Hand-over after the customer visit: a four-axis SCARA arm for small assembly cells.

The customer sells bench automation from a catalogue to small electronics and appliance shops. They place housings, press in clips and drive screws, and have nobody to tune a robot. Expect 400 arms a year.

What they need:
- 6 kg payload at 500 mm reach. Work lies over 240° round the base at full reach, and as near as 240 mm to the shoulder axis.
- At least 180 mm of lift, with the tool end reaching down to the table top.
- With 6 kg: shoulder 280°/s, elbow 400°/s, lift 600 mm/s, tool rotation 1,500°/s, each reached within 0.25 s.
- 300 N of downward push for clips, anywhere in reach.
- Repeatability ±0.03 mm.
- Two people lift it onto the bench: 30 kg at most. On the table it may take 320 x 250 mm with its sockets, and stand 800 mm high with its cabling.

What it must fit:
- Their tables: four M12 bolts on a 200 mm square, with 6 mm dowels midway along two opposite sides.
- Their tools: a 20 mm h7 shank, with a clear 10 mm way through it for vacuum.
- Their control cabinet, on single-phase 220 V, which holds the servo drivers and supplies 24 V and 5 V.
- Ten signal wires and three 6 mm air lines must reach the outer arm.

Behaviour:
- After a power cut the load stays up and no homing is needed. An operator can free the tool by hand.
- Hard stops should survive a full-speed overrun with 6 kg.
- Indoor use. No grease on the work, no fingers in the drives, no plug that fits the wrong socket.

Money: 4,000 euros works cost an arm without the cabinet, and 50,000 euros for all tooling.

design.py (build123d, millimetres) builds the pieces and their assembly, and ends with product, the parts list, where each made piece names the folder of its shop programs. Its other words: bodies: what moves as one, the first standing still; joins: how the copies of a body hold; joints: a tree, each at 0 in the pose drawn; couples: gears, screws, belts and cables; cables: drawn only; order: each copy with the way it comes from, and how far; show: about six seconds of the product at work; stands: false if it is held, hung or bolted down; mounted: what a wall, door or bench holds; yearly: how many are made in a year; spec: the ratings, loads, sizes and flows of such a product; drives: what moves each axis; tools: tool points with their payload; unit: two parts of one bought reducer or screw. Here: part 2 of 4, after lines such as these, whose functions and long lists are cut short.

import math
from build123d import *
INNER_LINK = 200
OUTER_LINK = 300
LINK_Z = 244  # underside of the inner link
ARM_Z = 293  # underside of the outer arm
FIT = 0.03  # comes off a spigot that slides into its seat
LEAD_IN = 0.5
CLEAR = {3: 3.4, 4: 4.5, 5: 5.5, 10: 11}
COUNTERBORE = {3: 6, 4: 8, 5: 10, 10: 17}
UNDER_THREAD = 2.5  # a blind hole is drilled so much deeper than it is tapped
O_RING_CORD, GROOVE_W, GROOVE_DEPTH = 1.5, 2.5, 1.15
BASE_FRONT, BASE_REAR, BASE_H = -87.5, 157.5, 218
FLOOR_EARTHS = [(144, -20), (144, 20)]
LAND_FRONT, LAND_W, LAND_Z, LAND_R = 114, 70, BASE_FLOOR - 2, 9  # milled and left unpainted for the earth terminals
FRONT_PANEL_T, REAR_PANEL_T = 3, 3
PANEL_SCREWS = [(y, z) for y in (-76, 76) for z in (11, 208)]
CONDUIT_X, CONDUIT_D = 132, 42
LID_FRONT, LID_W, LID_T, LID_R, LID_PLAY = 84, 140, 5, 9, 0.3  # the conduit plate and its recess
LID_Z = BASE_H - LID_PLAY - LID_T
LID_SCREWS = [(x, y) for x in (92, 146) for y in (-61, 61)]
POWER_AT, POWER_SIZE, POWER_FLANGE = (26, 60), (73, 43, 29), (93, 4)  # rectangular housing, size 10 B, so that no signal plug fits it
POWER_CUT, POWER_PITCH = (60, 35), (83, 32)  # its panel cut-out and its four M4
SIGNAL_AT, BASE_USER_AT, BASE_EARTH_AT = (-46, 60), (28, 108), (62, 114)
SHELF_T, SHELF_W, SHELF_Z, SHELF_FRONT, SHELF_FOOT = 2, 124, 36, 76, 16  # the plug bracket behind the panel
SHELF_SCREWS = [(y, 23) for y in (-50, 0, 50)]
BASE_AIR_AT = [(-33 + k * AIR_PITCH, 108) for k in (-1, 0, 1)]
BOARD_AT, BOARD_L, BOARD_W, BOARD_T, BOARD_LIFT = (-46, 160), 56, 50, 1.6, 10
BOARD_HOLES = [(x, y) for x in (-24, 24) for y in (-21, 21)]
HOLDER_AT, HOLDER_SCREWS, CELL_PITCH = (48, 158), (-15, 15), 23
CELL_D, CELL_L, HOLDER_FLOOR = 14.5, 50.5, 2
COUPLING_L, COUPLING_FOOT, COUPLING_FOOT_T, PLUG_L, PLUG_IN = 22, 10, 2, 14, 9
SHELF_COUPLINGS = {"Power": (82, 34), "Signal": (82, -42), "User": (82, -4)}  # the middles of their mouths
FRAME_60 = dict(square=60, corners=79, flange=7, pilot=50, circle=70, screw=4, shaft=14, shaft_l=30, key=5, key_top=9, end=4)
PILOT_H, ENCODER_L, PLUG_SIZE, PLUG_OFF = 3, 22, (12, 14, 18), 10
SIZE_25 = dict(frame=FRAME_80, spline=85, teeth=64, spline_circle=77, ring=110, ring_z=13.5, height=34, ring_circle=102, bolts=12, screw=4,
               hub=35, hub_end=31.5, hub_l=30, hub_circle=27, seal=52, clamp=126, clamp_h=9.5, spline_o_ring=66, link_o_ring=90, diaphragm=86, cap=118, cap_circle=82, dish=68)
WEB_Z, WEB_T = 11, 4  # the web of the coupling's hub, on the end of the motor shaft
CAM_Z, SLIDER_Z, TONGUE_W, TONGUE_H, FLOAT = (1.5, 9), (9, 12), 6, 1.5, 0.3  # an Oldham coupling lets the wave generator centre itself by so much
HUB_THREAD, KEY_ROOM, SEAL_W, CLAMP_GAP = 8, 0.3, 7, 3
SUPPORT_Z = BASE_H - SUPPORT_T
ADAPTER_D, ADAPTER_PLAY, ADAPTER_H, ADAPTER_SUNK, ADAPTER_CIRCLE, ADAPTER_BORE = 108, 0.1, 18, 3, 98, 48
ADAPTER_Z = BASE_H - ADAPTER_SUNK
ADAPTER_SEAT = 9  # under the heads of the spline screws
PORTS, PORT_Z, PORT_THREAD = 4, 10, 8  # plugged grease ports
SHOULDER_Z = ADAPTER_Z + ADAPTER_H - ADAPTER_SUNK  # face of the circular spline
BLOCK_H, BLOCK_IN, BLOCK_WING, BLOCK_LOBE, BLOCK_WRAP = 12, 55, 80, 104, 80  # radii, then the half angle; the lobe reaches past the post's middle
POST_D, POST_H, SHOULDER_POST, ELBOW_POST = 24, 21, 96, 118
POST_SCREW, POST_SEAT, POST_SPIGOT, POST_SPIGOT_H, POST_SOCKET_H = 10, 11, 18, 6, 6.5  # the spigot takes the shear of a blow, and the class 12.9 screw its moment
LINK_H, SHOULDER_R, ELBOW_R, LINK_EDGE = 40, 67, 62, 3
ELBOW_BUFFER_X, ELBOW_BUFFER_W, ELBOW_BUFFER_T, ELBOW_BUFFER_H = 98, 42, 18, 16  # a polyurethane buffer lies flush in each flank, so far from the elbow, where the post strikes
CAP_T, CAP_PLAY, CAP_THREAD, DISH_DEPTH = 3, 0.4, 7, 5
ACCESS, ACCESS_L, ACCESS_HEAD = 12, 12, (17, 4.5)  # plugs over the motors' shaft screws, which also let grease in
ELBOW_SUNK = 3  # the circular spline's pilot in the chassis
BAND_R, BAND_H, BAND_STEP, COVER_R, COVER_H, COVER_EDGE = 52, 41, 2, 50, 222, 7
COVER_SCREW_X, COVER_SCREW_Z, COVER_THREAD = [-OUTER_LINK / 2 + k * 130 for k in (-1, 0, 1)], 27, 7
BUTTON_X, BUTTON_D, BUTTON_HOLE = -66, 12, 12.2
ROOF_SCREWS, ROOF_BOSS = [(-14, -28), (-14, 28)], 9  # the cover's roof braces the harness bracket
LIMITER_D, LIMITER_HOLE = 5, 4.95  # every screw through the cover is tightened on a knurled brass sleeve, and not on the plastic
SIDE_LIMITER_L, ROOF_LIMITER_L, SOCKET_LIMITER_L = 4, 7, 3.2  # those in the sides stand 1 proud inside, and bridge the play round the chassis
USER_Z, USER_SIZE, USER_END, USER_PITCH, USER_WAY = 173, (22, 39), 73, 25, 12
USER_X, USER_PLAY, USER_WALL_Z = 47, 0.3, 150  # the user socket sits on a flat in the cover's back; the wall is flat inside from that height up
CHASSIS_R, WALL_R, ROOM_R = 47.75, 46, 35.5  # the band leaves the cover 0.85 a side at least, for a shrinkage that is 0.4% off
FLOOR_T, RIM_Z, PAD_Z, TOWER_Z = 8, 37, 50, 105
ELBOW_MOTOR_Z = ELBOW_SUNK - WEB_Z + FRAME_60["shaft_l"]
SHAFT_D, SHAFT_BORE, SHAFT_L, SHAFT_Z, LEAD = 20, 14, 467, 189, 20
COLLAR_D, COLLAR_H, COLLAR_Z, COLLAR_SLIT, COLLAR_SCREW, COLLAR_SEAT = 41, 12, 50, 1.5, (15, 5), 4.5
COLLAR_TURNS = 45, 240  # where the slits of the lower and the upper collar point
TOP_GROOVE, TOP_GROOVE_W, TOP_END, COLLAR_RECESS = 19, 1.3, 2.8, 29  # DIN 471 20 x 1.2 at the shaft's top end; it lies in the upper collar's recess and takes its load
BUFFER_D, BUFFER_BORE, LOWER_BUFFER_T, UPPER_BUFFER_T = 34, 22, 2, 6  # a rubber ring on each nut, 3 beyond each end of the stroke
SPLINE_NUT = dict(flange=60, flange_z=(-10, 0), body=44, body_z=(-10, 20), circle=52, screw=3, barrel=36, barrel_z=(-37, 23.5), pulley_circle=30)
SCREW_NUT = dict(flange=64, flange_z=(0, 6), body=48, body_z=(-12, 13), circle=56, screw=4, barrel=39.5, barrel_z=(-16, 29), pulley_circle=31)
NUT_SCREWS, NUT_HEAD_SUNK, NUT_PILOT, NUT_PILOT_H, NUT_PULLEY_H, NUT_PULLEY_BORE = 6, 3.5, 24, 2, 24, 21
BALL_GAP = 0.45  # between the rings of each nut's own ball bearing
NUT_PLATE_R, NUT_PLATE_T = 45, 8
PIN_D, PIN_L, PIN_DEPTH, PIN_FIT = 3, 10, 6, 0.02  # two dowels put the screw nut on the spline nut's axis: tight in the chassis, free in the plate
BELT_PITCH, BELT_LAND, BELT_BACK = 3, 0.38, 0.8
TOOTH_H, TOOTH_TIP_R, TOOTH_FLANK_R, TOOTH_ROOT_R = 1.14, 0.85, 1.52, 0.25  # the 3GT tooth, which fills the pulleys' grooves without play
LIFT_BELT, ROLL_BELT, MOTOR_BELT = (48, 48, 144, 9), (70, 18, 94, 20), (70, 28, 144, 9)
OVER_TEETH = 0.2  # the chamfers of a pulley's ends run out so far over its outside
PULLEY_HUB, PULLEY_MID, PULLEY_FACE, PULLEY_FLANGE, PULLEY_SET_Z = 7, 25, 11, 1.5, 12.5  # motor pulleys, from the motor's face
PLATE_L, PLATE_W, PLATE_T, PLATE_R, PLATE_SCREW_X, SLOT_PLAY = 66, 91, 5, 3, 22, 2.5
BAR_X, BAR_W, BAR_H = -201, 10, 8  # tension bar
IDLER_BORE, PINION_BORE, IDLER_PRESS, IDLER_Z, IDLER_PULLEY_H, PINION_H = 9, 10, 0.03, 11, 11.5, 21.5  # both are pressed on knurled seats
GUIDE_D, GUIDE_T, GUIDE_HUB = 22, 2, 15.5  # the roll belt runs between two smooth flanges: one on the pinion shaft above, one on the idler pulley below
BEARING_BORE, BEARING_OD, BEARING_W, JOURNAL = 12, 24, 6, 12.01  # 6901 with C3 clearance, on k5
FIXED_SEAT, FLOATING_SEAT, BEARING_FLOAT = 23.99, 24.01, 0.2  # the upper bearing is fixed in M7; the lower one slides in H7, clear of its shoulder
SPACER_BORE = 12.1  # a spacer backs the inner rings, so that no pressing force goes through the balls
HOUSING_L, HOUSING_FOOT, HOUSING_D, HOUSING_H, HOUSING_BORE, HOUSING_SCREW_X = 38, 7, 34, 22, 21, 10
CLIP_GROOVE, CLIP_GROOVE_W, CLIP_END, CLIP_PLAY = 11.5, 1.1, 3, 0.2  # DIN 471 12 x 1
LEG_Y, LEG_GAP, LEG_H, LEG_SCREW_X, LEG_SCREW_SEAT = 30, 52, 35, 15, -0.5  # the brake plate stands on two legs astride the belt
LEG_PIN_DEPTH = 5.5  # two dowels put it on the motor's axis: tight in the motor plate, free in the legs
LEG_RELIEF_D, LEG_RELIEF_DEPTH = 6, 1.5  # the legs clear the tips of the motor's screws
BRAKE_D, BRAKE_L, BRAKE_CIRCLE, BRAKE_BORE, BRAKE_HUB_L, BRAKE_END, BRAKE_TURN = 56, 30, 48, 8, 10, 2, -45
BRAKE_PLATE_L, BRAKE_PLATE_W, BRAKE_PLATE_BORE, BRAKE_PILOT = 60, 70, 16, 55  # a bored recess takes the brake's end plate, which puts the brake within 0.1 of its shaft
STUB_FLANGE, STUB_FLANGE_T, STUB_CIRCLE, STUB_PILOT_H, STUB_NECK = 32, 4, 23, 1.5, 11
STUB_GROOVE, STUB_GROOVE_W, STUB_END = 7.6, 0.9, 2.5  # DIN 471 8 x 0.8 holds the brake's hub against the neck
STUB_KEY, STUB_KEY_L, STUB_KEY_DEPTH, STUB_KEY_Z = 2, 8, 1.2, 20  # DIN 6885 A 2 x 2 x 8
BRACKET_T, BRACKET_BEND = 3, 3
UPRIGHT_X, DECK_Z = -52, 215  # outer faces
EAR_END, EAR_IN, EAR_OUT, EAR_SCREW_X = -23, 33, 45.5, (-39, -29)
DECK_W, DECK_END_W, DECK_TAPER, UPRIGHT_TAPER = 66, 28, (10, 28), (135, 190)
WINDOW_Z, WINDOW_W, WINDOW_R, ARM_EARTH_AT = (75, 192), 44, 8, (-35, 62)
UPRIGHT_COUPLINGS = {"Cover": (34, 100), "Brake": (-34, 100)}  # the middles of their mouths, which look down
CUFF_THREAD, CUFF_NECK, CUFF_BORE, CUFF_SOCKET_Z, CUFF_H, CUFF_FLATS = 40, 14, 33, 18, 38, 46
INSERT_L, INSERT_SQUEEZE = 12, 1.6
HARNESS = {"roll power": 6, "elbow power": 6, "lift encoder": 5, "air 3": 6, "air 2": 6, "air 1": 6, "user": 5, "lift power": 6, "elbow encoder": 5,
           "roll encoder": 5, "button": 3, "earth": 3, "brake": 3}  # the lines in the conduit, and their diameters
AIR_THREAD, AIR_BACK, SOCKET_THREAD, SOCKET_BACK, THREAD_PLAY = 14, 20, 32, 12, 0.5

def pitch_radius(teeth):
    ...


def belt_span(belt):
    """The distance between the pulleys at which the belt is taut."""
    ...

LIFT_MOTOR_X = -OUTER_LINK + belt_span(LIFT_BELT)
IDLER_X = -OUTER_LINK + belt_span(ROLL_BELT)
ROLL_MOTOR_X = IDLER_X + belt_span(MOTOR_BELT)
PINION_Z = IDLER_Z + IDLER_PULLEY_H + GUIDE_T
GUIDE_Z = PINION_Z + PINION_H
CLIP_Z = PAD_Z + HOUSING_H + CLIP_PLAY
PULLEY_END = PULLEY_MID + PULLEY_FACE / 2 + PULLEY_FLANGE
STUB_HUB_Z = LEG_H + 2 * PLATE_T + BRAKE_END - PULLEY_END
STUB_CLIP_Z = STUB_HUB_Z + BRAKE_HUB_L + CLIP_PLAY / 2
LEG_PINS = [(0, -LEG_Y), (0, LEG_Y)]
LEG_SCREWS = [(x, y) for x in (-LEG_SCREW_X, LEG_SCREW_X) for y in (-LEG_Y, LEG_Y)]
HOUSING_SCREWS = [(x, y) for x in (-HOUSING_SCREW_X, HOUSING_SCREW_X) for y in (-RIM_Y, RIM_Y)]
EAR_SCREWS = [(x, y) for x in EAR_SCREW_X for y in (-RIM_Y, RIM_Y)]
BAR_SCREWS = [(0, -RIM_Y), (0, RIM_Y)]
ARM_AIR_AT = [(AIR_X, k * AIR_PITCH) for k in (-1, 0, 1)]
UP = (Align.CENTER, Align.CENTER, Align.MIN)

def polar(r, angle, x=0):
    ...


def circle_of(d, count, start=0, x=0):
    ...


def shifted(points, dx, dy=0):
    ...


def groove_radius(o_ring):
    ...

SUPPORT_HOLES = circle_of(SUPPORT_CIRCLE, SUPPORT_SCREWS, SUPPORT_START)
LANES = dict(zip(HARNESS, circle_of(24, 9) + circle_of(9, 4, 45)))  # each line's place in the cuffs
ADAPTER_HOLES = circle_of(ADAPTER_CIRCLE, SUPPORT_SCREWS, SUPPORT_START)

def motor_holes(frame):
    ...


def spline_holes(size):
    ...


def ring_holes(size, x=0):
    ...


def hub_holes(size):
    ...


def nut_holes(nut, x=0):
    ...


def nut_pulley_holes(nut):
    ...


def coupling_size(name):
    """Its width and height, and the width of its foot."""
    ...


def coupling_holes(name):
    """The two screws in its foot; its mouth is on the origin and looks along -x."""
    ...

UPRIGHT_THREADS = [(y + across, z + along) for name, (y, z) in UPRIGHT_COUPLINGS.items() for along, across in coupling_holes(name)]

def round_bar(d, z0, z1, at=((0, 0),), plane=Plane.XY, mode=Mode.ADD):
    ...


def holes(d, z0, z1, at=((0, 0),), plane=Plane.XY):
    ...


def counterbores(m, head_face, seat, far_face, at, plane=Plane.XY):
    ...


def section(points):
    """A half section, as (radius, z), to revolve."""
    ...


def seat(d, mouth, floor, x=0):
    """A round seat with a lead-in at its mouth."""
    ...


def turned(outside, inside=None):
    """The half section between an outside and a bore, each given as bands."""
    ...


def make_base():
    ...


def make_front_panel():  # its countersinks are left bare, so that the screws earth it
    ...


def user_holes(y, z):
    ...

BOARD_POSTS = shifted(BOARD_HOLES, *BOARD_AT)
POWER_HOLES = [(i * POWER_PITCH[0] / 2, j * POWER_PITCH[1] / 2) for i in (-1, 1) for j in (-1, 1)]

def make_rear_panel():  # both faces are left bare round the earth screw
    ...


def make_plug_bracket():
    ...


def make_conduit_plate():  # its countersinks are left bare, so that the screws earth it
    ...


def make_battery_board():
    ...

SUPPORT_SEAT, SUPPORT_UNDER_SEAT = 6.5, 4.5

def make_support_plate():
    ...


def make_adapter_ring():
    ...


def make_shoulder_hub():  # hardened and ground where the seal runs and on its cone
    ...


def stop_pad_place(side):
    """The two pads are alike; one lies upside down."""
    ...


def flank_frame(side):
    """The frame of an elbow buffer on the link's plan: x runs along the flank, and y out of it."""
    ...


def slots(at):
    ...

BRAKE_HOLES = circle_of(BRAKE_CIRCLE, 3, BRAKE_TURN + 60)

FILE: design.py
def brake_plate_outline():
    with BuildSketch(Plane.XY.offset(-BRAKE_END)) as outline:
        RectangleRounded(BRAKE_PLATE_L, BRAKE_PLATE_W, PLATE_R)
    return outline.sketch


def make_brake_plate():  # the brake sits on z = 0
    top = PLATE_T + LEG_H
    with BuildPart() as plate:
        extrude(brake_plate_outline(), amount=BRAKE_END + top)
        with Locations((0, 0, PLATE_T)):
            Box(BRAKE_PLATE_L, LEG_GAP, LEG_H, align=UP, mode=Mode.SUBTRACT)
        seat(BRAKE_PILOT, -BRAKE_END, 0)
        holes(BRAKE_PLATE_BORE, 0, PLATE_T)
        holes(3, 0, PLATE_T, BRAKE_HOLES)
        counterbores(4, -BRAKE_END, LEG_SCREW_SEAT, top, LEG_SCREWS)
        holes(LEG_RELIEF_D, top - LEG_RELIEF_DEPTH, top, motor_holes(FRAME_60))
        holes(PIN_D + PIN_FIT, top - LEG_PIN_DEPTH - 1, top, LEG_PINS)
        holes(PIN_D - 0.2, top - LEG_PIN_DEPTH - UNDER_THREAD, top, LEG_PINS)
    return plate.part


def make_tension_bar():
    with BuildPart() as bar:
        Box(BAR_W, 2 * NUT_PLATE_R, BAR_H, align=UP)
        holes(CLEAR[4], 0, BAR_H, BAR_SCREWS)
        holes(4, -BAR_W / 2, BAR_W / 2, [(0, BAR_H / 2)], Plane.YZ)
    return bar.part


def housing_outline():
    with BuildSketch() as outline:
        RectangleRounded(HOUSING_L, 2 * NUT_PLATE_R, PLATE_R)
    return outline.sketch


def make_bearing_housing():
    with BuildPart() as housing:
        extrude(housing_outline(), amount=HOUSING_FOOT)
        round_bar(HOUSING_D, 0, HOUSING_H)
        holes(HOUSING_BORE, 0, HOUSING_H)
        seat(FLOATING_SEAT, 0, BEARING_W + BEARING_FLOAT)
        seat(FIXED_SEAT, HOUSING_H, HOUSING_H - BEARING_W)
        extrude(slots(HOUSING_SCREWS), amount=HOUSING_FOOT, mode=Mode.SUBTRACT)
    return housing.part


def pulley_od(teeth):
    return round(2 * (pitch_radius(teeth) - BELT_LAND), 2)


def tooth_form():
    """The ends and middles of a tooth's five arcs, from land to land: (across, height over the land)."""
    tip_z = TOOTH_H - TOOTH_TIP_R
    upper, lower = math.degrees(math.asin(tip_z / (TOOTH_FLANK_R - TOOTH_TIP_R))), math.degrees(math.asin(TOOTH_ROOT_R / (TOOTH_FLANK_R + TOOTH_ROOT_R)))
    flank_x = -polar(TOOTH_FLANK_R - TOOTH_TIP_R, upper)[0]
    flank = [polar(TOOTH_FLANK_R, a, flank_x) for a in (upper, (upper + lower) / 2, lower)]
    root = shifted([polar(TOOTH_ROOT_R, a) for a in (225, 270)], *polar(TOOTH_FLANK_R + TOOTH_ROOT_R, lower, flank_x))
    return [(-u, h) for u, h in (flank + root)[::-1]] + [(0, TOOTH_H)] + flank + root


def tooth_arcs(points):
    return [Edge.make_three_point_arc(*points[k:k + 3]) for k in range(0, len(points) - 2, 2)]


def groove_points(teeth, turn=0):
    """One groove of a pulley, so many degrees from +x."""
    tip = pulley_od(teeth) / 2
    return [polar(tip - h, turn + math.degrees(u / (tip - h))) for u, h in tooth_form()]


def pulley_section(teeth, z=0):
    """The section of 3GT toothed bar; the first groove lies on +x."""
    grooves = [groove_points(teeth, k * 360 / teeth) for k in range(teeth)]
    lands = [Edge.make_three_point_arc(grooves[k - 1][-1], polar(pulley_od(teeth) / 2, (k - 0.5) * 360 / teeth), grooves[k][0]) for k in range(teeth)]
    with BuildSketch(Plane.XY.offset(z)) as bar:
        add(Face(Wire([edge for land, groove in zip(lands, grooves) for edge in (land, *tooth_arcs(groove))])))
    return bar.sketch


def toothed_pulley(teeth, bands):
    """Turned from toothed bar: the teeth stay as they are, and the ends and the bore are cut."""
    (_, low, _), (_, _, high) = bands[0][0], bands[0][-1]
    with BuildPart() as pulley:
        extrude(pulley_section(teeth, low), amount=high - low, dir=(0, 0, 1))
        revolve(turned(*bands), Axis.Z, mode=Mode.INTERSECT)
    return pulley.part


def nut_pulley_turned(teeth):
    return [(NUT_PILOT - FIT, -NUT_PILOT_H, 0), (pulley_od(teeth) + OVER_TEETH, 0, NUT_PULLEY_H)], [(NUT_PULLEY_BORE, -NUT_PILOT_H, NUT_PULLEY_H)]


def nut_pulley(teeth, nut):
    with BuildPart() as pulley:
        add(toothed_pulley(teeth, nut_pulley_turned(teeth)))
        holes(CLEAR[4], 0, NUT_PULLEY_H, nut_pulley_holes(nut))
    return pulley.part


def make_screw_nut_pulley():
    return nut_pulley(LIFT_BELT[0], SCREW_NUT)


def make_spline_nut_pulley():
    return nut_pulley(ROLL_BELT[0], SPLINE_NUT)


IDLER_PULLEY_TURNED = [(pulley_od(MOTOR_BELT[0]) + OVER_TEETH, 0, IDLER_PULLEY_H), (GUIDE_D, IDLER_PULLEY_H, IDLER_PULLEY_H + GUIDE_T)], [(IDLER_BORE, 0, IDLER_PULLEY_H + GUIDE_T)]
SPACER_TURNED = [(GUIDE_HUB, 0, HOUSING_H - 2 * BEARING_W)], [(SPACER_BORE, 0, HOUSING_H - 2 * BEARING_W)]
PINION_TURNED = [(pulley_od(ROLL_BELT[1]) + OVER_TEETH, 0, PINION_H)], [(PINION_BORE, 0, PINION_H)]
PINION_SHAFT_TURNED = [(IDLER_BORE + IDLER_PRESS, IDLER_Z, PINION_Z), (PINION_BORE + IDLER_PRESS, PINION_Z, GUIDE_Z), (GUIDE_D, GUIDE_Z, GUIDE_Z + GUIDE_T),
                       (GUIDE_HUB, GUIDE_Z + GUIDE_T, PAD_Z), (JOURNAL, PAD_Z, CLIP_Z + CLIP_END)], None
STUB_TURNED = [(FRAME_60["shaft"] - FIT, -STUB_PILOT_H, 0), (STUB_FLANGE, 0, STUB_FLANGE_T), (STUB_NECK, STUB_FLANGE_T, STUB_HUB_Z),
               (BRAKE_BORE - FIT, STUB_HUB_Z, STUB_CLIP_Z + STUB_END)], None
STUB_HOLES = circle_of(STUB_CIRCLE, 4, 45)
COLLAR_TURNED = [(COLLAR_D, 0, COLLAR_H)], [(SHAFT_D, 0, COLLAR_H - TOP_END), (COLLAR_RECESS, COLLAR_H - TOP_END, COLLAR_H)]


def make_idler_pulley():  # its raised hub is the roll belt's lower flange, and keeps that belt 2 above the teeth
    return toothed_pulley(MOTOR_BELT[0], IDLER_PULLEY_TURNED)


def make_pinion():
    return toothed_pulley(ROLL_BELT[1], PINION_TURNED)


def make_bearing_spacer():
    with BuildPart() as spacer:
        revolve(turned(*SPACER_TURNED), Axis.Z)
    return spacer.part


def clip_groove(d, z, width):
    add(Solid.revolve(section([(d / 2, z), (d, z), (d, z + width), (d / 2, z + width)]).face(), 360, Axis.Z), mode=Mode.SUBTRACT)


def make_pinion_shaft():  # knurled under the pinion and the idler pulley, ground under the bearings
    with BuildPart() as shaft:
        revolve(turned(*PINION_SHAFT_TURNED), Axis.Z)
        clip_groove(CLIP_GROOVE, CLIP_Z, CLIP_GROOVE_W)
    return shaft.part


def stub_keyway():
    with BuildSketch(Plane.YZ.offset(BRAKE_BORE / 2 - STUB_KEY_DEPTH)) as keyway:
        with Locations((0, STUB_KEY_Z)):
            SlotOverall(STUB_KEY_L, STUB_KEY, rotation=90)
    return keyway.sketch


def make_brake_shaft():
    with BuildPart() as shaft:
        revolve(turned(*STUB_TURNED), Axis.Z)
        holes(CLEAR[3], 0, STUB_FLANGE_T, STUB_HOLES)
        extrude(stub_keyway(), amount=STUB_KEY, mode=Mode.SUBTRACT)
        clip_groove(STUB_GROOVE, STUB_CLIP_Z, STUB_GROOVE_W)
    return shaft.part


def make_stop_collar():
    screw = [COLLAR_SCREW]
    with BuildPart() as collar:
        revolve(turned(*COLLAR_TURNED), Axis.Z)
        Box(COLLAR_D, COLLAR_SLIT, COLLAR_H, align=(Align.MIN, Align.CENTER, Align.MIN), mode=Mode.SUBTRACT)
        with BuildSketch(Plane.XZ.offset(COLLAR_SEAT)):  # notch for the screw's head
            SlotCenterPoint((COLLAR_D / 2, COLLAR_SCREW[1]), COLLAR_SCREW, COUNTERBORE[4])
        extrude(amount=COLLAR_D / 2, mode=Mode.SUBTRACT)
        holes(CLEAR[4], COLLAR_SEAT, 0, screw, Plane.XZ)
        holes(4, 0, -COLLAR_D / 2, screw, Plane.XZ)
    return collar.part


def buffer_ring(thickness):
    with BuildPart() as ring:
        round_bar(BUFFER_D, 0, thickness)
        holes(BUFFER_BORE, 0, thickness)
    return ring.part


def make_lower_buffer():
    return buffer_ring(LOWER_BUFFER_T)


def make_upper_buffer():
    return buffer_ring(UPPER_BUFFER_T)


DECK_CUTS = [(CUFF_THREAD + THREAD_PLAY, [(0, 0)]), (AIR_THREAD + THREAD_PLAY, ARM_AIR_AT), (3, ROOF_SCREWS)]


def make_harness_bracket():
    t = BRACKET_T
    with BuildPart() as bracket:
        with BuildSketch(Plane.XZ) as side:
            outer = [(UPRIGHT_X, RIM_Z), (UPRIGHT_X, DECK_Z)]
            inner = [(UPRIGHT_X + t, DECK_Z - t), (UPRIGHT_X + t, RIM_Z + t)]
            Polygon((EAR_END, RIM_Z), (EAR_END, RIM_Z + t), *inner[::-1], (DECK_TAPER[1], DECK_Z - t), (DECK_TAPER[1], DECK_Z), *outer[::-1], align=None)
            for corners, r in ((inner, BRACKET_BEND), (outer, BRACKET_BEND + t)):
                fillet([side.vertices().sort_by_distance((x, z, 0))[0] for x, z in corners], r)
        extrude(amount=EAR_OUT, both=True)
        for way in (-1, 1):
            with BuildSketch(Plane.YZ.offset(UPRIGHT_X)):  # the upright narrows to the deck
                Polygon((way * EAR_OUT, UPRIGHT_TAPER[0]), (way * EAR_OUT, DECK_Z), (way * DECK_W / 2, DECK_Z), (way * DECK_W / 2, UPRIGHT_TAPER[1]), align=None)
            extrude(amount=DECK_TAPER[1] - UPRIGHT_X, dir=(1, 0, 0), mode=Mode.SUBTRACT)
            with BuildSketch(Plane.XY.offset(DECK_Z - t)):  # the deck narrows to its end
                Polygon((DECK_TAPER[0], way * DECK_W / 2), (DECK_TAPER[1], way * DECK_END_W / 2), (DECK_TAPER[1], way * DECK_W / 2), align=None)
            extrude(amount=t, dir=(0, 0, 1), mode=Mode.SUBTRACT)
        with Locations((UPRIGHT_X, 0, RIM_Z)):  # between the ears
            Box(EAR_END - UPRIGHT_X, 2 * EAR_IN, 3 * t, align=(Align.MIN, Align.CENTER, Align.MIN), mode=Mode.SUBTRACT)
        with BuildSketch(Plane.YZ.offset(UPRIGHT_X)):
            with Locations((0, sum(WINDOW_Z) / 2)):
                RectangleRounded(WINDOW_W, WINDOW_Z[1] - WINDOW_Z[0], WINDOW_R)
        extrude(amount=t, mode=Mode.SUBTRACT)
        holes(CLEAR[4], UPRIGHT_X, UPRIGHT_X + t, [ARM_EARTH_AT], Plane.YZ)
        holes(CLEAR[4], RIM_Z, RIM_Z + t, EAR_SCREWS)
        for d, at in DECK_CUTS:
            holes(d, DECK_Z - t, DECK_Z, at)
        holes(3, UPRIGHT_X, UPRIGHT_X + t, UPRIGHT_THREADS, Plane.YZ)
    return bracket.part


# Bought units

def plug_places(motor):
    """The middles of the power and encoder plugs; the motor's face is z = 0 and its shaft points along +z."""
    frame, length = motor
    x = frame["square"] / 2 + PLUG_SIZE[0] / 2
    return (x, PLUG_OFF, 1.5 * ENCODER_L - length), (x, -PLUG_OFF, ENCODER_L / 2 - length)

def servo_stator(motor):
    frame, length = motor
    with BuildPart() as stator:
        with BuildSketch():
            Rectangle(frame["square"], frame["square"])
            Circle(frame["corners"] / 2, mode=Mode.INTERSECT)
        extrude(amount=-length)
        with Locations((0, 0, -frame["flange"])):  # room for the screw heads
            with PolarLocations(frame["circle"] / 2 + 5, 4, 45):
                Box(2 * frame["screw"] + 10, 4 * frame["screw"] + 10, length, align=(Align.CENTER, Align.CENTER, Align.MAX), mode=Mode.SUBTRACT)
        with BuildSketch(Plane.XY.offset(ENCODER_L - length)):  # joint of the encoder's cap
            Rectangle(frame["corners"], frame["corners"])
            Circle(frame["square"] / 2 - 1, mode=Mode.SUBTRACT)
        extrude(amount=1, mode=Mode.SUBTRACT)
        round_bar(frame["pilot"] - FIT, 0, PILOT_H)
        with Locations(*plug_places(motor)):
            Box(*PLUG_SIZE)
        holes(CLEAR[frame["screw"]], -frame["flange"], 0, motor_holes(frame))
        holes(frame["shaft"] + 0.1, ENCODER_L / 2 - length, PILOT_H)
        holes(frame["square"] / 2 + 1, ENCODER_L + 5 - length, -frame["flange"] - 4)
    return stator.part


def servo_rotor(motor):
    frame, length = motor
    with BuildPart() as rotor:
        round_bar(frame["shaft"] - FIT, ENCODER_L / 2 + 0.5 - length, frame["shaft_l"])
        chamfer(rotor.edges().group_by(Axis.Z)[-1], LEAD_IN)
        round_bar(frame["square"] / 2, ENCODER_L + 5.3 - length, -frame["flange"] - 4.3)
        with BuildSketch(Plane.YZ):
            with Locations((0, frame["shaft_l"] - 13)):
                SlotOverall(20, frame["key"] - FIT, rotation=90)
        extrude(amount=frame["key_top"])
        holes(frame["end"], frame["shaft_l"] - 15, frame["shaft_l"])
    return rotor.part


def circular_spline(size):  # with the inner ring of the crossed roller bearing
    r, bore, top = size["spline"] / 2 - FIT / 2, size["teeth"] / 2, size["height"] - 3.5
    race = (size["ring_z"] + top) / 2
    with BuildPart() as spline:
        revolve(section([(bore, 0), (r - LEAD_IN, 0), (r, LEAD_IN), (r, race - 3), (r + 3, race), (r, race + 3), (r, top), (bore, top)]), Axis.Z)
        holes(size["screw"], 0, 3 * size["screw"], spline_holes(size))
    return spline.part


def flexspline(size):  # with the outer ring of the bearing
    r, ring, cup, top = size["spline"] / 2 + 0.1, size["ring"] / 2 - FIT / 2, size["teeth"] / 2 - 0.1, size["height"]
    race = (size["ring_z"] + top - 3.5) / 2
    with BuildPart() as spline:
        revolve(section([(cup - 0.8, 1), (cup, 1), (cup, top - 3), (r, top - 3), (r, race + 3), (r + 3, race), (r, race - 3), (r, size["ring_z"]), (ring, size["ring_z"]),
                         (ring, top - LEAD_IN), (ring - LEAD_IN, top), (cup - 0.8, top)]), Axis.Z)
        holes(CLEAR[size["screw"]], size["ring_z"], top, ring_holes(size))
    return spline.part


def coupling_rounds(size):
    """The Oldham coupling's sleeve and its outside."""
    return size["hub"] + 5, size["hub"] + 15


def wave_generator(size):  # the cam with its bearing; it floats on the coupling's hub
    sleeve, outside = coupling_rounds(size)
    with BuildPart() as generator:
        round_bar(size["teeth"] - 2, *CAM_Z)
        holes(sleeve + 2 * FLOAT, *CAM_Z)
        with Locations((0, 0, CAM_Z[1])):
            Box(outside + 2 * FLOAT, TONGUE_W, 2 * TONGUE_H, mode=Mode.SUBTRACT)
    return generator.part


def coupling_slider(size):  # a tongue on each face, at right angles
    sleeve, outside = coupling_rounds(size)
    with BuildPart() as slider:
        round_bar(outside, SLIDER_Z[0] + FIT, SLIDER_Z[1] - FIT)
        for z, turn in zip(SLIDER_Z, (0, 90)):
            with Locations(Pos(0, 0, z) * Rot(0, 0, turn)):
                Box(outside - 1, TONGUE_W - FIT / 3, 2 * TONGUE_H - 0.4)
        holes(sleeve + 2 * FLOAT, 0, WEB_Z + WEB_T)
    return slider.part


def coupling_hub(size):  # its lip keeps the cam on it
    sleeve, outside = coupling_rounds(size)
    with BuildPart() as hub:
        round_bar(outside, SLIDER_Z[1], WEB_Z + WEB_T)
        with Locations((0, 0, SLIDER_Z[1])):
            Box(TONGUE_W, outside, 2 * TONGUE_H, mode=Mode.SUBTRACT)
        round_bar(sleeve, LEAD_IN, WEB_Z + WEB_T)
        round_bar(sleeve + 2, LEAD_IN, CAM_Z[0] - FIT)
        seat(size["hub"], LEAD_IN, WEB_Z)
        holes(CLEAR[size["screw"]], WEB_Z, WEB_Z + WEB_T, hub_holes(size))
        holes(CLEAR[size["frame"]["end"]], WEB_Z, WEB_Z + WEB_T)
    return hub.part


def o_ring(bore):
    with BuildPart() as ring:
        Torus(groove_radius(bore), O_RING_CORD / 2)
    return ring.part


def shaft_seal(size):  # DIN 3760 A
    r, room = size["hub"] / 2, (size["seal"] - size["hub"]) / 2
    case = [(0.93, 0), (1, 0.1), (1, 0.9), (0.93, 1), (0.76, 1), (0.72, 0.28)]
    lip = [(0.3, 0.28), (0.36, 0.88), (0.23, 0.95), (0, 0.72), (0.2, 0.28), (0.22, 0)]
    with BuildPart() as seal:
        revolve(section([(r + a * room, b * SEAL_W) for a, b in case] + [(r + a * SEAL_W, b * SEAL_W) for a, b in lip]), Axis.Z)
    return seal.part


def make_shaft():
    with BuildPart() as shaft:
        revolve(turned([(SHAFT_D - FIT, 0, SHAFT_L)], [(SHAFT_BORE, 0, SHAFT_L)]), Axis.Z)
        with Locations((-SHAFT_D / 2, 0, 15)):  # the flat and cross hole by which a tool is clocked
            Box(2, SHAFT_D, 10, mode=Mode.SUBTRACT)
        holes(4, -SHAFT_D, 0, [(0, 30)], Plane.YZ)
        clip_groove(TOP_GROOVE, SHAFT_L - TOP_END, TOP_GROOVE_W)
    return shaft.part


def dowel(d, length):
    with BuildPart() as pin:
        round_bar(d, 0, length)
        chamfer(pin.edges().filter_by(GeomType.CIRCLE), d / 10)
    return pin.part


def limiter(length):
    with BuildPart() as sleeve:
        round_bar(LIMITER_D, -length, 0)
        chamfer(sleeve.edges().group_by(Axis.Z)[0], 0.3)
        holes(CLEAR[3], -length, 0)
    return sleeve.part


def nut_race(nut):
    return nut["barrel"] + 3, nut["body_z"][0] + 3, nut["body_z"][1] - 3


def nut_outer_ring(nut):
    d, z0, z1 = nut_race(nut)
    with BuildPart() as ring:
        round_bar(nut["body"] - FIT, *nut["body_z"])
        round_bar(nut["flange"], *nut["flange_z"])
        chamfer([ring.edges().filter_by(GeomType.CIRCLE).group_by(Axis.Z)[k][0] for k in (0, -1)], LEAD_IN)
        holes(nut["barrel"] + 2 * BALL_GAP, *nut["body_z"])
        holes(d + 2 * BALL_GAP, z0 - BALL_GAP, z1 + BALL_GAP)
        holes(CLEAR[nut["screw"]], *nut["flange_z"], nut_holes(nut))
        if nut is SPLINE_NUT:
            holes(COUNTERBORE[3], nut["flange_z"][0], nut["flange_z"][0] + NUT_HEAD_SUNK, nut_holes(nut))
    return ring.part


def pulley_face(nut):
    """Where the pulley sits on the nut's barrel, and which way it faces."""
    return (nut["barrel_z"][1], 1) if nut is SPLINE_NUT else (nut["barrel_z"][0], -1)


def nut_barrel(nut):
    face, way = pulley_face(nut)
    with BuildPart() as barrel:
        revolve(turned([(nut["barrel"], *nut["barrel_z"])], [(SHAFT_D, *nut["barrel_z"])]), Axis.Z)
        round_bar(*nut_race(nut))
        holes(SHAFT_D, *nut["barrel_z"])
        holes(NUT_PILOT, face, face - way * (NUT_PILOT_H + 0.5))
        holes(4, face, face - way * 8, nut_pulley_holes(nut))
    return barrel.part


def motor_pulley_hub(teeth):
    return min(pulley_od(teeth) + 6, 32)


def motor_pulley(teeth):
    with BuildPart() as pulley:
        extrude(pulley_section(teeth, PULLEY_MID - PULLEY_FACE / 2), amount=PULLEY_FACE, dir=(0, 0, 1))
        for z in (PULLEY_END - PULLEY_FLANGE, 2 * PULLEY_MID - PULLEY_END):
            round_bar(pulley_od(teeth) + 4, z, z + PULLEY_FLANGE)
        round_bar(motor_pulley_hub(teeth), PULLEY_HUB, 2 * PULLEY_MID - PULLEY_END)
        seat(FRAME_60["shaft"], PULLEY_HUB, PULLEY_END)
        with Locations((0, 0, PULLEY_HUB)):
            Box(FRAME_60["key_top"] + 0.1, FRAME_60["key"], PULLEY_END, align=(Align.MIN, Align.CENTER, Align.MIN), mode=Mode.SUBTRACT)
        holes(4, 0, motor_pulley_hub(teeth) / 2, [(0, PULLEY_SET_Z)], Plane.XZ)
        if teeth == LIFT_BELT[1]:
            holes(3, PULLEY_END - 8, PULLEY_END, STUB_HOLES)
    return pulley.part


def belt_course(belt):
    """The pulleys' pitch radii, the slope of the runs and their length."""
    r1, r2 = pitch_radius(belt[0]), pitch_radius(belt[1])
    a = math.asin((r1 - r2) / belt_span(belt))
    return r1, r2, a, belt_span(belt) * math.cos(a)


def belt_phases(belt):
    """The angles at which a tooth of the belt lies on the front and on the rear pulley."""
    r1, r2, a, run = belt_course(belt)
    first = (math.ceil(run / BELT_PITCH - 0.5) + 0.5) * BELT_PITCH - run
    return math.degrees(math.pi / 2 - a + BELT_PITCH / 2 / r1) % (360 / belt[0]), math.degrees(math.pi / 2 - a - first / r2) % (360 / belt[1])


def timing_belt(belt):
    (r1, r2, a, run), span = belt_course(belt), belt_span(belt)
    wrap = r2 * (math.pi - 2 * a)

    def point(s, h):
        """s along the pitch line, clockwise from the top of the front pulley, and h outside it."""
        if s < run:
            return (r1 + h) * math.sin(a) + s * math.cos(a), (r1 + h) * math.cos(a) - s * math.sin(a)
        if s < run + wrap:
            return polar(r2 + h, math.degrees(math.pi / 2 - a - (s - run) / r2), span)
        if s < 2 * run + wrap:
            x, y = point(2 * run + wrap - s - 1e-9, h)
            return x, -y
        return polar(r1 + h, math.degrees(a - math.pi / 2 - (s - 2 * run - wrap) / r1))

    def tooth(s):
        """A tooth keeps its width where the belt is bent."""
        bend = 0 if s < run or run + wrap <= s < 2 * run + wrap else 1 / r2 if s < run + wrap else 1 / r1
        return [point((s + u / (1 - bend * (BELT_LAND + h))) % (belt[2] * BELT_PITCH), FIT / 3 - BELT_LAND - h) for u, h in tooth_form()[::-1]]

    teeth = [tooth((k + 0.5) * BELT_PITCH) for k in range(belt[2])][::-1]
    with BuildPart() as loop:
        with BuildSketch():
            with BuildLine():
                front = CenterArc((0, 0), r1 + BELT_BACK, 90 - math.degrees(a), 180 + 2 * math.degrees(a))
                rear = CenterArc((span, 0), r2 + BELT_BACK, math.degrees(a) - 90, 180 - 2 * math.degrees(a))
                Line(front @ 1, rear @ 0)
                Line(rear @ 1, front @ 0)
            make_face()
            add(Face(Wire([edge for k in range(belt[2]) for edge in (Edge.make_line(teeth[k - 1][-1], teeth[k][0]), *tooth_arcs(teeth[k]))])), mode=Mode.SUBTRACT)
        extrude(amount=belt[3] / 2, both=True)
    return loop.part


BRAKE_SCREWS = circle_of(BRAKE_CIRCLE, 3, 60)


def make_brake_body():  # coil, armature, sleeves and end plate; its leads leave along +x
    with BuildPart() as body:
        round_bar(BRAKE_D, BRAKE_END + 8, BRAKE_L)
        chamfer(body.edges().group_by(Axis.Z)[-1], LEAD_IN)
        round_bar(BRAKE_D - 1, BRAKE_END + 5.15, BRAKE_END + 8)
        round_bar(5.5, 0, BRAKE_END + 8, BRAKE_SCREWS)
        round_bar(BRAKE_PILOT - FIT, 0, BRAKE_END)
        holes(18, 0, BRAKE_L)
        holes(3.2, 0, BRAKE_L, BRAKE_SCREWS)
    return body.part


def make_brake_rotor():  # lined disc on a square hub
    with BuildPart() as rotor:
        round_bar(BRAKE_CIRCLE - 8, 0.1, 5.05)
        Box(12, 12, BRAKE_HUB_L, align=UP)
        holes(BRAKE_BORE, 0, 2 * BRAKE_HUB_L)
        Box(BRAKE_BORE / 2 + 1, STUB_KEY, 2 * BRAKE_HUB_L, align=(Align.MIN, Align.CENTER, Align.MIN), mode=Mode.SUBTRACT)
    return rotor.part


def make_brake_key():
    with BuildPart() as key:
        extrude(stub_keyway(), amount=STUB_KEY)
    return key.part


def bearing_ring(outer):
    middle = BEARING_W / 2
    with BuildPart() as ring:
        if outer:
            round_bar(BEARING_OD, 0, BEARING_W)
            holes(16, 0, BEARING_W)
            holes(16.6, middle - 0.5, middle + 0.5)
        else:
            round_bar(15.8, 0, BEARING_W)
            round_bar(16.4, middle - 0.4, middle + 0.4)
            holes(BEARING_BORE, 0, BEARING_W)
    return ring.part


def circlip(groove, thickness, back, lug, lug_w, hole, gap):  # DIN 471
    r, across = groove / 2, (gap + lug_w) / 2
    down = math.sqrt((r + lug - hole) ** 2 - across ** 2)
    with BuildPart() as clip:
        with BuildSketch() as flat:
            with Locations((0, 0.2 * back)):  # it thins toward its lugs
                Circle(r + 0.8 * back)
            with Locations((-across, -0.6 * r), (across, -0.6 * r)):
                Rectangle(lug_w, r + lug, align=(Align.CENTER, Align.MAX))
            Circle(r + lug, mode=Mode.INTERSECT)
            Circle(r, mode=Mode.SUBTRACT)
            Rectangle(gap, r + 2 * lug, align=(Align.CENTER, Align.MAX), mode=Mode.SUBTRACT)
            fillet(flat.vertices(), 0.15 * back)
            with Locations((-across, -down), (across, -down)):
                Circle(hole / 2, mode=Mode.SUBTRACT)
        extrude(amount=thickness)
    return clip.part


def hexagon(flats, z):
    with BuildSketch(Plane.XY.offset(z)) as sketch:
        RegularPolygon(flats / 2, 6, major_radius=False, rotation=30)
    return sketch.sketch


def hex_nut(m, flats, height):
    with BuildPart() as nut:
        extrude(hexagon(flats, 0), amount=height)
        holes(m, 0, height)
    return nut.part


def make_access_plug():  # its seal ring lies in the head
    with BuildPart() as stopper:
        revolve(turned([(ACCESS, -ACCESS_L, 0), (ACCESS_HEAD[0], 0, ACCESS_HEAD[1])]), Axis.Z)
        extrude(hexagon(6, ACCESS_HEAD[1]), amount=-7, mode=Mode.SUBTRACT)
    return stopper.part


def make_cable_insert():  # squeezed in the cuff's neck, it grips each line and shuts the bore
    with BuildPart() as insert:
        revolve(turned([(CUFF_BORE + INSERT_SQUEEZE, 0, INSERT_L)]), Axis.Z)
        for name, d in HARNESS.items():
            holes(d, 0, INSERT_L, [LANES[name]])
    return insert.part


def make_cuff():
    with BuildPart() as cuff:
        revolve(section([(CUFF_BORE / 2, -CUFF_NECK), (CUFF_THREAD / 2, -CUFF_NECK), (CUFF_THREAD / 2, 0), (22.5, 0), (22.5, 13), (24.8, 15), (24.8, 35), (22.3, CUFF_H),
                         (CONDUIT_D / 2 + 0.3, CUFF_H), (CONDUIT_D / 2 + 0.3, CUFF_SOCKET_Z), (CUFF_BORE / 2, CUFF_SOCKET_Z)]), Axis.Z)
        with BuildSketch(Plane.XY.offset(21)):  # eight spanner flats
            Circle(CUFF_FLATS)
            RegularPolygon(CUFF_FLATS / 2, 8, major_radius=False, rotation=22.5, mode=Mode.SUBTRACT)
        extrude(amount=CUFF_H, mode=Mode.SUBTRACT)
    return cuff.part


def make_air_fitting():
    with BuildPart() as fitting:
        extrude(hexagon(17, 0), amount=12.5)
        round_bar(AIR_THREAD, 4 - AIR_BACK, 14)
        round_bar(11, -AIR_BACK, 15)
        holes(6.1, -AIR_BACK, -5)
        holes(4, -5, 2)
        holes(6.1, 2, 15)
    return fitting.part


def make_power_socket():  # bulkhead housing 10 B with an insert of 18 pins and earth
    length, width, height = POWER_SIZE
    with BuildPart() as socket:
        for size, z0, z1 in (((POWER_FLANGE[0], width), 0, POWER_FLANGE[1]), ((length, width), 0, height), ((POWER_CUT[0] - 1, POWER_CUT[1] - 1), -SOCKET_BACK, 0)):
            with BuildSketch(Plane.XY.offset(z0)):
                RectangleRounded(*size, 4)
            extrude(amount=z1 - z0)
        with BuildSketch(Plane.XY.offset(height)):  # its mouth, with a key
            RectangleRounded(length - 8, width - 8, 2)
            with Locations((length / 4, width / 2 - 4)):
                Rectangle(3, 6, mode=Mode.SUBTRACT)
        extrude(amount=-15, mode=Mode.SUBTRACT)
        round_bar(2.5, height - 15, height - 4, [(6.5 * (i - 2.5), 7 * j) for i in range(6) for j in (-1, 0, 1)] + [(26, 0)])
        holes(CLEAR[4], 0, POWER_FLANGE[1], POWER_HOLES)
    return socket.part


def make_signal_socket():
    with BuildPart() as socket:
        revolve(turned([(SOCKET_THREAD, -SOCKET_BACK, 0), (38, 0, 4), (34, 4, 20)]), Axis.Z)
        holes(28, 8, 20)
        with Locations((14, 0, 14)):  # key
            Box(3, 3, 12)
        round_bar(1, 8, 17, [(0, 0)] + circle_of(10, 6) + circle_of(20, 12))
    return socket.part


def plug_nose(name, play=0):
    """The section that goes into a coupling; one corner is cut off as a key."""
    width, height, _ = coupling_size(name)
    with BuildSketch(Plane.YZ) as nose:
        with Locations((0, COUPLING_FOOT_T + height / 2)):
            Rectangle(width - 3 + play, height - 3 + play)
        chamfer(nose.vertices().sort_by_distance((width, 0, 0))[0], 1.5)
    return nose.sketch


def coupling_socket(name):
    width, height, foot = coupling_size(name)
    with BuildPart() as socket:
        Box(COUPLING_L + COUPLING_FOOT, foot, COUPLING_FOOT_T, align=(Align.MIN, Align.CENTER, Align.MIN))
        Box(COUPLING_L, width, COUPLING_FOOT_T + height, align=(Align.MIN, Align.CENTER, Align.MIN))
        extrude(plug_nose(name, 0.2), amount=PLUG_IN + 0.5, dir=(1, 0, 0), mode=Mode.SUBTRACT)
        with BuildSketch(Plane.XZ):  # the latch's catch
            Polygon(*shifted([(1, 0), (4, 0), (4, 0.8)], 0, COUPLING_FOOT_T + height), align=None)
        extrude(amount=2, both=True)
        holes(CLEAR[3], 0, COUPLING_FOOT_T, coupling_holes(name))
    return socket.part


def coupling_plug(name):
    width, height, _ = coupling_size(name)
    with BuildPart() as plug:
        with Locations((0, 0, COUPLING_FOOT_T)):
            Box(PLUG_L, width - 2, height, align=(Align.MAX, Align.CENTER, Align.MIN))
        extrude(plug_nose(name), amount=PLUG_IN, dir=(1, 0, 0))
        with BuildSketch(Plane.XZ):  # latch
            Polygon(*shifted([(-10, 0), (-8, 0), (-8, 1), (4.1, 1), (4.1, 0.2), (5, 0.2), (7, 1.4), (7, 2), (-10, 2)], 0, COUPLING_FOOT_T + height), align=None)
        extrude(amount=2, both=True)
    return plug.part


def make_user_socket():
    length = USER_END - USER_X
    with BuildPart() as socket:
        with BuildSketch():
            RectangleRounded(*USER_SIZE, 2.5)
        extrude(amount=length)
        fillet(socket.edges().group_by(Axis.Z)[-1], 2)
        with BuildSketch(Plane.XY.offset(length)):  # D-sub shell, size E
            Trapezoid(17, 8.4, 80, rotation=90)
        extrude(amount=-6, mode=Mode.SUBTRACT)
        round_bar(1, length - 6, length - 1, [(2 * i, 2.3 * k) for i in (-1, 0, 1) for k in range(-2, 3)])
        counterbores(3, length, 7, 0, user_holes(0, 0))
    return socket.part


BUTTON_BACK = 23


def make_button():
    with BuildPart() as button:
        revolve(section([(0, -BUTTON_BACK), (5, -BUTTON_BACK), (5, -12), (BUTTON_D / 2, -12), (BUTTON_D / 2, 0), (7, 0), (7, 0.7), (6.2, 1.5), (4.6, 1.5), (4.5, 1.8), (0, 1.8)]), Axis.Z)
    return button.part


TERMINAL_T, TERMINAL_L, WASHER_T = 0.8, 18, 0.5


def make_toothed_washer():  # DIN 6798 A 4.3, pressed flat
    with BuildPart() as washer:
        round_bar(8, 0, WASHER_T)
        holes(4.3, 0, WASHER_T)
        with PolarLocations(4, 11):
            Box(2, 0.4, 2 * WASHER_T, mode=Mode.SUBTRACT)
    return washer.part


def make_ring_terminal():
    with BuildPart() as terminal:
        with BuildSketch():
            Circle(4.25)
            Rectangle(3.4, 9, align=(Align.CENTER, Align.MIN))
            Circle(2.15, mode=Mode.SUBTRACT)
        extrude(amount=TERMINAL_T)
        round_bar(4.8, -TERMINAL_L, -7.5, [(0, 2.4)], Plane.XZ)
    return terminal.part


CELL_Z = HOLDER_FLOOR + CELL_D / 2


def make_cell_holder():
    with BuildPart() as holder:
        Box(CELL_PITCH + CELL_D + 3, CELL_L + 4, CELL_Z + 2.8, align=UP)
        holes(CELL_D + 0.1, -CELL_L / 2, CELL_L / 2, [(side * CELL_PITCH / 2, CELL_Z) for side in (-1, 1)], Plane.XZ)
        counterbores(3, 2 * CELL_Z, 3, 0, [(0, y) for y in HOLDER_SCREWS])
    return holder.part


def make_cell():  # ER14505
    with BuildPart() as cell:
        revolve(turned([(CELL_D, -CELL_L / 2, CELL_L / 2 - 1.5), (5, CELL_L / 2 - 1.5, CELL_L / 2)]), Axis.Z)
    return cell.part


# Screws in metal are set with medium threadlocker, and the grease plugs with thread sealant. Those that earth a piece go in dry.
# Threadlocker cracks ABS: the cover, roof and socket screws, and all others that pass through plastic, have a dry nylon patch instead.
SCREWS = {  # standard, thread, length
    "Front panel screw": ("ISO10642", 3, 10), "Rear panel screw": ("ISO7380", 3, 8), "Conduit plate screw": ("ISO10642", 5, 16),
    "Support screw": ("ISO4762", 5, 16), "Adapter screw": ("ISO4762", 4, 16), "Grease plug": ("ISO4026", 5, 6), "Block screw": ("ISO10642", 5, 20),
    "Shoulder spline screw": ("ISO4762", 4, 16), "Shoulder hub screw": ("ISO4762", 4, 10), "Shoulder shaft screw": ("ISO4762", 5, 16), "Shoulder motor screw": ("ISO4762", 5, 16),
    "Shoulder bolt": ("ISO4762", 4, 35), "Elbow bolt": ("ISO4762", 3, 30), "Cap screw": ("ISO10642", 3, 8), "Post screw": ("ISO4762", POST_SCREW, 35),
    "Elbow spline screw": ("ISO4762", 3, 20), "Elbow hub screw": ("ISO4762", 3, 10), "Elbow shaft screw": ("ISO4762", 4, 16), "Elbow motor screw": ("ISO4762", 4, 16),
    "Spline nut screw": ("ISO4762", 3, 16), "Screw nut screw": ("ISO4762", 4, 12), "Pulley screw": ("ISO4762", 4, 30), "Nut plate screw": ("ISO4762", 4, 16),
    "Motor screw": ("ISO4762", 4, 12), "Set screw": ("ISO4026", 4, 6),
    "Bar screw": ("ISO4762", 4, 16), "Tension screw": ("ISO4762", 4, 20), "Brake shaft screw": ("ISO4762", 3, 10), "Brake plate screw": ("ISO4762", 4, 45), "Brake screw": ("ISO4762", 3, 35),
    "Collar screw": ("ISO4762", 4, 12), "Bracket screw": ("ISO4762", 4, 10), "Cover screw": ("ISO7380", 3, 10), "Socket screw": ("ISO4762", 3, 14),
    "Roof screw": ("ISO7380", 3, 10), "Earth screw": ("ISO7380", 4, 10), "Standoff screw": ("ISO10642", 3, 6), "Board screw": ("ISO7380", 3, 6), "Holder screw": ("ISO7380", 3, 6),
    "Power socket screw": ("ISO4762", 4, 8), "Coupling screw": ("ISO7380", 3, 6), "Plug bracket screw": ("ISO7380", 3, 6), "Zero screw": ("ISO4762", 4, 8)}
CAP_HEAD, HEX_KEY = {3: 5.5, 4: 7, 5: 8.5, 10: 16}, {3: 2.5, 4: 3, 5: 4, 10: 8}
SMALL_KEY = {3: 2, 4: 2.5, 5: 3}
SLOT_SCREWS, SLOT_THREAD, SLOT_SCREW_L, SLOT_WASHER_D, SLOT_WASHER_T = ("Plate screw", "Housing screw"), 4, 14, 9, 0.8  # they hold the belts taut


def make_screw(standard, m, length):
    tip = [(0, -length), (0.39 * m, -length), (m / 2, 0.11 * m - length)]
    head, key, top = {
        "ISO4762": ([(m / 2, 0), (CAP_HEAD[m] / 2, 0), (CAP_HEAD[m] / 2, 0.9 * m), (CAP_HEAD[m] / 2 - 0.1 * m, m)], HEX_KEY[m], m),
        "ISO7380": ([(m / 2, 0), (0.95 * m, 0), (0.95 * m, 0.1 * m), (0.75 * m, 0.36 * m), (0.42 * m, 0.55 * m)], SMALL_KEY.get(m), 0.55 * m),
        "ISO10642": ([(m / 2, -0.62 * m), (1.12 * m, 0)], SMALL_KEY.get(m), 0),
        "ISO4026": ([(m / 2, 0)], m / 2, 0)}[standard]
    with BuildPart() as screw:
        revolve(section(tip + head + [(0, top)]), Axis.Z)
        extrude(hexagon(key, top), amount=-0.45 * m, mode=Mode.SUBTRACT)
    return screw.part


def make_slot_screw():  # ISO 10644; its captive washer keeps the head from sinking into the slot's edges
    with BuildPart() as screw:
        add(Pos(0, 0, SLOT_WASHER_T) * make_screw("ISO4762", SLOT_THREAD, SLOT_SCREW_L))
        round_bar(SLOT_WASHER_D, 0, SLOT_WASHER_T)
    return screw.part


# Where the pieces stand

FLIP = Rot(180, 0, 0)
LINK = Pos(0, 0, LINK_Z)
ARM = Pos(-INNER_LINK, 0, ARM_Z)
NOSE = ARM * Pos(-OUTER_LINK, 0, 0)
FRONT = Plane((BASE_FRONT, 0, 0), x_dir=(0, -1, 0), z_dir=(-1, 0, 0)).location
REAR = Plane.YZ.offset(BASE_REAR).location
BOARD = REAR * Pos(*BOARD_AT, -BOARD_LIFT) * FLIP
HOLDER = REAR * Pos(*HOLDER_AT, 0) * FLIP
SHOULDER = Pos(0, 0, SHOULDER_Z)
SHOULDER_MOTOR = Pos(0, 0, SUPPORT_Z)
ELBOW = ARM * Pos(0, 0, ELBOW_SUNK) * FLIP
ELBOW_MOTOR = ARM * Pos(0, 0, ELBOW_MOTOR_Z) * FLIP
LIFT_PLATE = ARM * Pos(LIFT_MOTOR_X, 0, TOWER_Z)
ROLL_PLATE = ARM * Pos(ROLL_MOTOR_X, 0, RIM_Z)
LIFT_MOTOR = LIFT_PLATE * Pos(0, 0, PLATE_T) * FLIP
ROLL_MOTOR = ROLL_PLATE * Pos(0, 0, PLATE_T) * FLIP
ELBOW_STATOR, ROLL_STATOR = ELBOW_MOTOR * Rot(0, 0, 180), ROLL_MOTOR * Rot(0, 0, -90)
LIFT_ROTOR = LIFT_MOTOR * Rot(0, 0, -belt_phases(LIFT_BELT)[1])
ROLL_ROTOR = ROLL_MOTOR * Rot(0, 0, -belt_phases(MOTOR_BELT)[1])
BRAKE_SHAFT = LIFT_ROTOR * Pos(0, 0, PULLEY_END)
BRAKE_PLATE = LIFT_PLATE * Pos(0, 0, -LEG_H - PLATE_T)
BRAKE = BRAKE_PLATE * Rot(0, 0, BRAKE_TURN) * FLIP
IDLER = ARM * Pos(IDLER_X, 0, 0)
SCREW_NUT_AT = NOSE * Pos(0, 0, TOWER_Z + NUT_PLATE_T)
SCREW_BARREL = SCREW_NUT_AT * Rot(0, 0, belt_phases(LIFT_BELT)[0])
SPLINE_BARREL = NOSE * Rot(0, 0, belt_phases(ROLL_BELT)[0])
SCREW_PULLEY = SCREW_BARREL * Pos(0, 0, pulley_face(SCREW_NUT)[0]) * FLIP
SPLINE_PULLEY = SPLINE_BARREL * Pos(0, 0, pulley_face(SPLINE_NUT)[0])
SHAFT = Pos(-INNER_LINK - OUTER_LINK, 0, SHAFT_Z)
COLLARS = [SHAFT * Pos(0, 0, COLLAR_Z + COLLAR_H) * Rot(0, 0, COLLAR_TURNS[0]) * FLIP, SHAFT * Pos(0, 0, SHAFT_L - COLLAR_H) * Rot(0, 0, COLLAR_TURNS[1])]
STOP_PADS = [Pos(0, 0, BASE_H + BLOCK_H / 2) * stop_pad_place(side) for side in (-1, 1)]
ELBOW_BUFFERS = [LINK * Pos(0, 0, LINK_H - ELBOW_BUFFER_H) * flank_frame(side) for side in (-1, 1)]
POSTS = [LINK * Pos(-SHOULDER_POST, 0, 0) * FLIP, ARM * Pos(-ELBOW_POST, 0, 0) * FLIP]
CAPS = [LINK * Pos(0, 0, LINK_H - CAP_T), LINK * Pos(-INNER_LINK, 0, CAP_T) * FLIP]
TENSION = ARM * Plane((LIFT_MOTOR_X - PLATE_L / 2, 0, TOWER_Z + BAR_H / 2), x_dir=(0, 1, 0), z_dir=(-1, 0, 0)).location
CUFFS = [(Pos(CONDUIT_X, 0, LID_Z + LID_T), LID_T), (ARM * Pos(0, 0, DECK_Z), BRACKET_T)]  # each with the thickness that its nut clamps
AIR = [(REAR * Pos(y, z, REAR_PANEL_T), REAR_PANEL_T) for y, z in BASE_AIR_AT] + [(ARM * Pos(x, y, DECK_Z), BRACKET_T) for x, y in ARM_AIR_AT]
POWER_SOCKET, SIGNAL_SOCKET = [REAR * Pos(y, z, REAR_PANEL_T) for y, z in (POWER_AT, SIGNAL_AT)]
USER_SOCKETS = [REAR * Pos(*BASE_USER_AT, REAR_PANEL_T), ARM * Plane.YZ.location * Pos(0, USER_Z, USER_X)]
COUPLING_AT = {name: Pos(x, y, SHELF_Z) for name, (x, y) in SHELF_COUPLINGS.items()} | {
    name: ARM * Plane((x, *UPRIGHT_COUPLINGS[name]), x_dir=(0, 0, 1), z_dir=(way, 0, 0)).location for name, x, way in (("Cover", UPRIGHT_X + BRACKET_T, 1), ("Brake", UPRIGHT_X, -1))}
TERMINALS = [REAR * Pos(*BASE_EARTH_AT, 0) * FLIP, ARM * Plane.YZ.location * Pos(*ARM_EARTH_AT, UPRIGHT_X + BRACKET_T),
             *[Pos(x, y, LAND_Z) * Rot(0, 0, 90) for x, y in FLOOR_EARTHS]]  # each on a toothed washer, on bare metal
EARTH_NUTS = [place * Pos(0, 0, -t) * FLIP for place, t in zip(TERMINALS, (REAR_PANEL_T, BRACKET_T))]
BUTTON = ARM * Pos(BUTTON_X, 0, COVER_H)

COVER_FIXINGS = [ARM * Pos(-OUTER_LINK / 2, 0, 0) * Rot(0, 0, side) * Plane.XZ.location * Pos(x + OUTER_LINK / 2, COVER_SCREW_Z, CHASSIS_R + SIDE_LIMITER_L) for side in (0, 180) for x in COVER_SCREW_X]
O_RING_SUNK = GROOVE_DEPTH - O_RING_CORD / 2


def screws(name, place, at, z, turn=Location()):
    screw = make_slot_screw() if name in SLOT_SCREWS else make_screw(*SCREWS[name])
    return [place * Pos(x, y, z) * turn * screw for x, y in at]


if __name__ == "__main__":
    middle = [(0, 0)]
    assembly = Compound(children=[
        Location() * make_base(),  # Base-1
        FRONT * make_front_panel(),  # Front panel-1
        *screws("Front panel screw", FRONT, PANEL_SCREWS, FRONT_PANEL_T - 0.04),  # Front panel screw
        REAR * make_rear_panel(),  # Rear panel-1
        *screws("Rear panel screw", REAR, PANEL_SCREWS, REAR_PANEL_T),  # Rear panel screw
        Pos(0, 0, LID_Z) * make_conduit_plate(),  # Conduit plate-1
        *screws("Conduit plate screw", Location(), LID_SCREWS, LID_Z + LID_T - 0.05),  # Conduit plate screw
        POWER_SOCKET * make_power_socket(),  # Power socket-1
        *screws("Power socket screw", POWER_SOCKET, POWER_HOLES, POWER_FLANGE[1]),  # Power socket screw
        SIGNAL_SOCKET * make_signal_socket(),  # Signal socket-1
        SIGNAL_SOCKET * Pos(0, 0, -REAR_PANEL_T) * FLIP * hex_nut(SOCKET_THREAD, 36, 4),  # Socket nut-1
        Location() * make_plug_bracket(),  # Plug bracket-1
        *screws("Plug bracket screw", REAR, SHELF_SCREWS, -SHELF_T, FLIP),  # Plug bracket screw
        COUPLING_AT["Power"] * coupling_socket("Power"),  # Power coupling-1
        COUPLING_AT["Power"] * coupling_plug("Power"),  # Power plug-1
        COUPLING_AT["Signal"] * coupling_socket("Signal"),  # Signal coupling-1
        COUPLING_AT["Signal"] * coupling_plug("Signal"),  # Signal plug-1
        COUPLING_AT["User"] * coupling_socket("User"),  # User coupling-1
        COUPLING_AT["User"] * coupling_plug("User"),  # User plug-1
        COUPLING_AT["Cover"] * coupling_socket("Cover"),  # Cover coupling-1
        COUPLING_AT["Cover"] * coupling_plug("Cover"),  # Cover plug-1
        COUPLING_AT["Brake"] * coupling_socket("Brake"),  # Brake coupling-1
        COUPLING_AT["Brake"] * coupling_plug("Brake"),  # Brake plug-1
        *[screw for name, place in COUPLING_AT.items() for screw in screws("Coupling screw", place, coupling_holes(name), COUPLING_FOOT_T)],  # Coupling screw
        *[REAR * Pos(y, z, 0) * FLIP * hex_nut(3, 5.5, BOARD_LIFT) for y, z in BOARD_POSTS],  # Board standoff
        *screws("Standoff screw", REAR, BOARD_POSTS, REAR_PANEL_T - 0.04),  # Standoff screw
        BOARD * make_battery_board(),  # Battery board-1
        *screws("Board screw", BOARD, BOARD_HOLES, BOARD_T),  # Board screw
        HOLDER * make_cell_holder(),  # Cell holder-1
        *screws("Holder screw", HOLDER, [(0, y) for y in HOLDER_SCREWS], 3),  # Holder screw
        *[HOLDER * Pos(side * CELL_PITCH / 2, 0, CELL_Z) * Rot(90, 0, 0) * make_cell() for side in (-1, 1)],  # Lithium cell

        Pos(0, 0, SUPPORT_Z) * make_support_plate(),  # Support plate-1
        *screws("Support screw", SHOULDER_MOTOR, SUPPORT_HOLES, SUPPORT_SEAT),  # Support screw
        Pos(0, 0, ADAPTER_Z) * make_adapter_ring(),  # Adapter ring-1
        *screws("Adapter screw", SHOULDER_MOTOR, ADAPTER_HOLES, SUPPORT_UNDER_SEAT, FLIP),  # Adapter screw
        *[Rot(0, 0, k * 360 / PORTS) * Pos(ADAPTER_D / 2 - 1, 0, ADAPTER_Z + PORT_Z) * Rot(0, 90, 0) * make_screw(*SCREWS["Grease plug"]) for k in range(PORTS)],  # Grease plug
        Pos(0, 0, ADAPTER_Z) * shaft_seal(SIZE_25),  # Shoulder seal-1
        SHOULDER * Pos(0, 0, -O_RING_SUNK) * o_ring(SIZE_25["spline_o_ring"]),  # Adapter O-ring-1
        SHOULDER * circular_spline(SIZE_25),  # Shoulder circular spline-1
        SHOULDER * flexspline(SIZE_25),  # Shoulder flexspline-1
        SHOULDER * wave_generator(SIZE_25),  # Shoulder wave generator-1
        SHOULDER * coupling_slider(SIZE_25),  # Shoulder coupling slider-1
        SHOULDER * coupling_hub(SIZE_25),  # Shoulder coupling hub-1
        *screws("Shoulder spline screw", Pos(0, 0, ADAPTER_Z), spline_holes(SIZE_25), ADAPTER_SEAT, FLIP),  # Shoulder spline screw
        SHOULDER * Pos(0, 0, WEB_Z) * make_shoulder_hub(),  # Shoulder hub-1
        *screws("Shoulder hub screw", SHOULDER, hub_holes(SIZE_25), WEB_Z + WEB_T),  # Shoulder hub screw
        *screws("Shoulder shaft screw", SHOULDER, middle, WEB_Z + WEB_T),  # Shoulder shaft screw
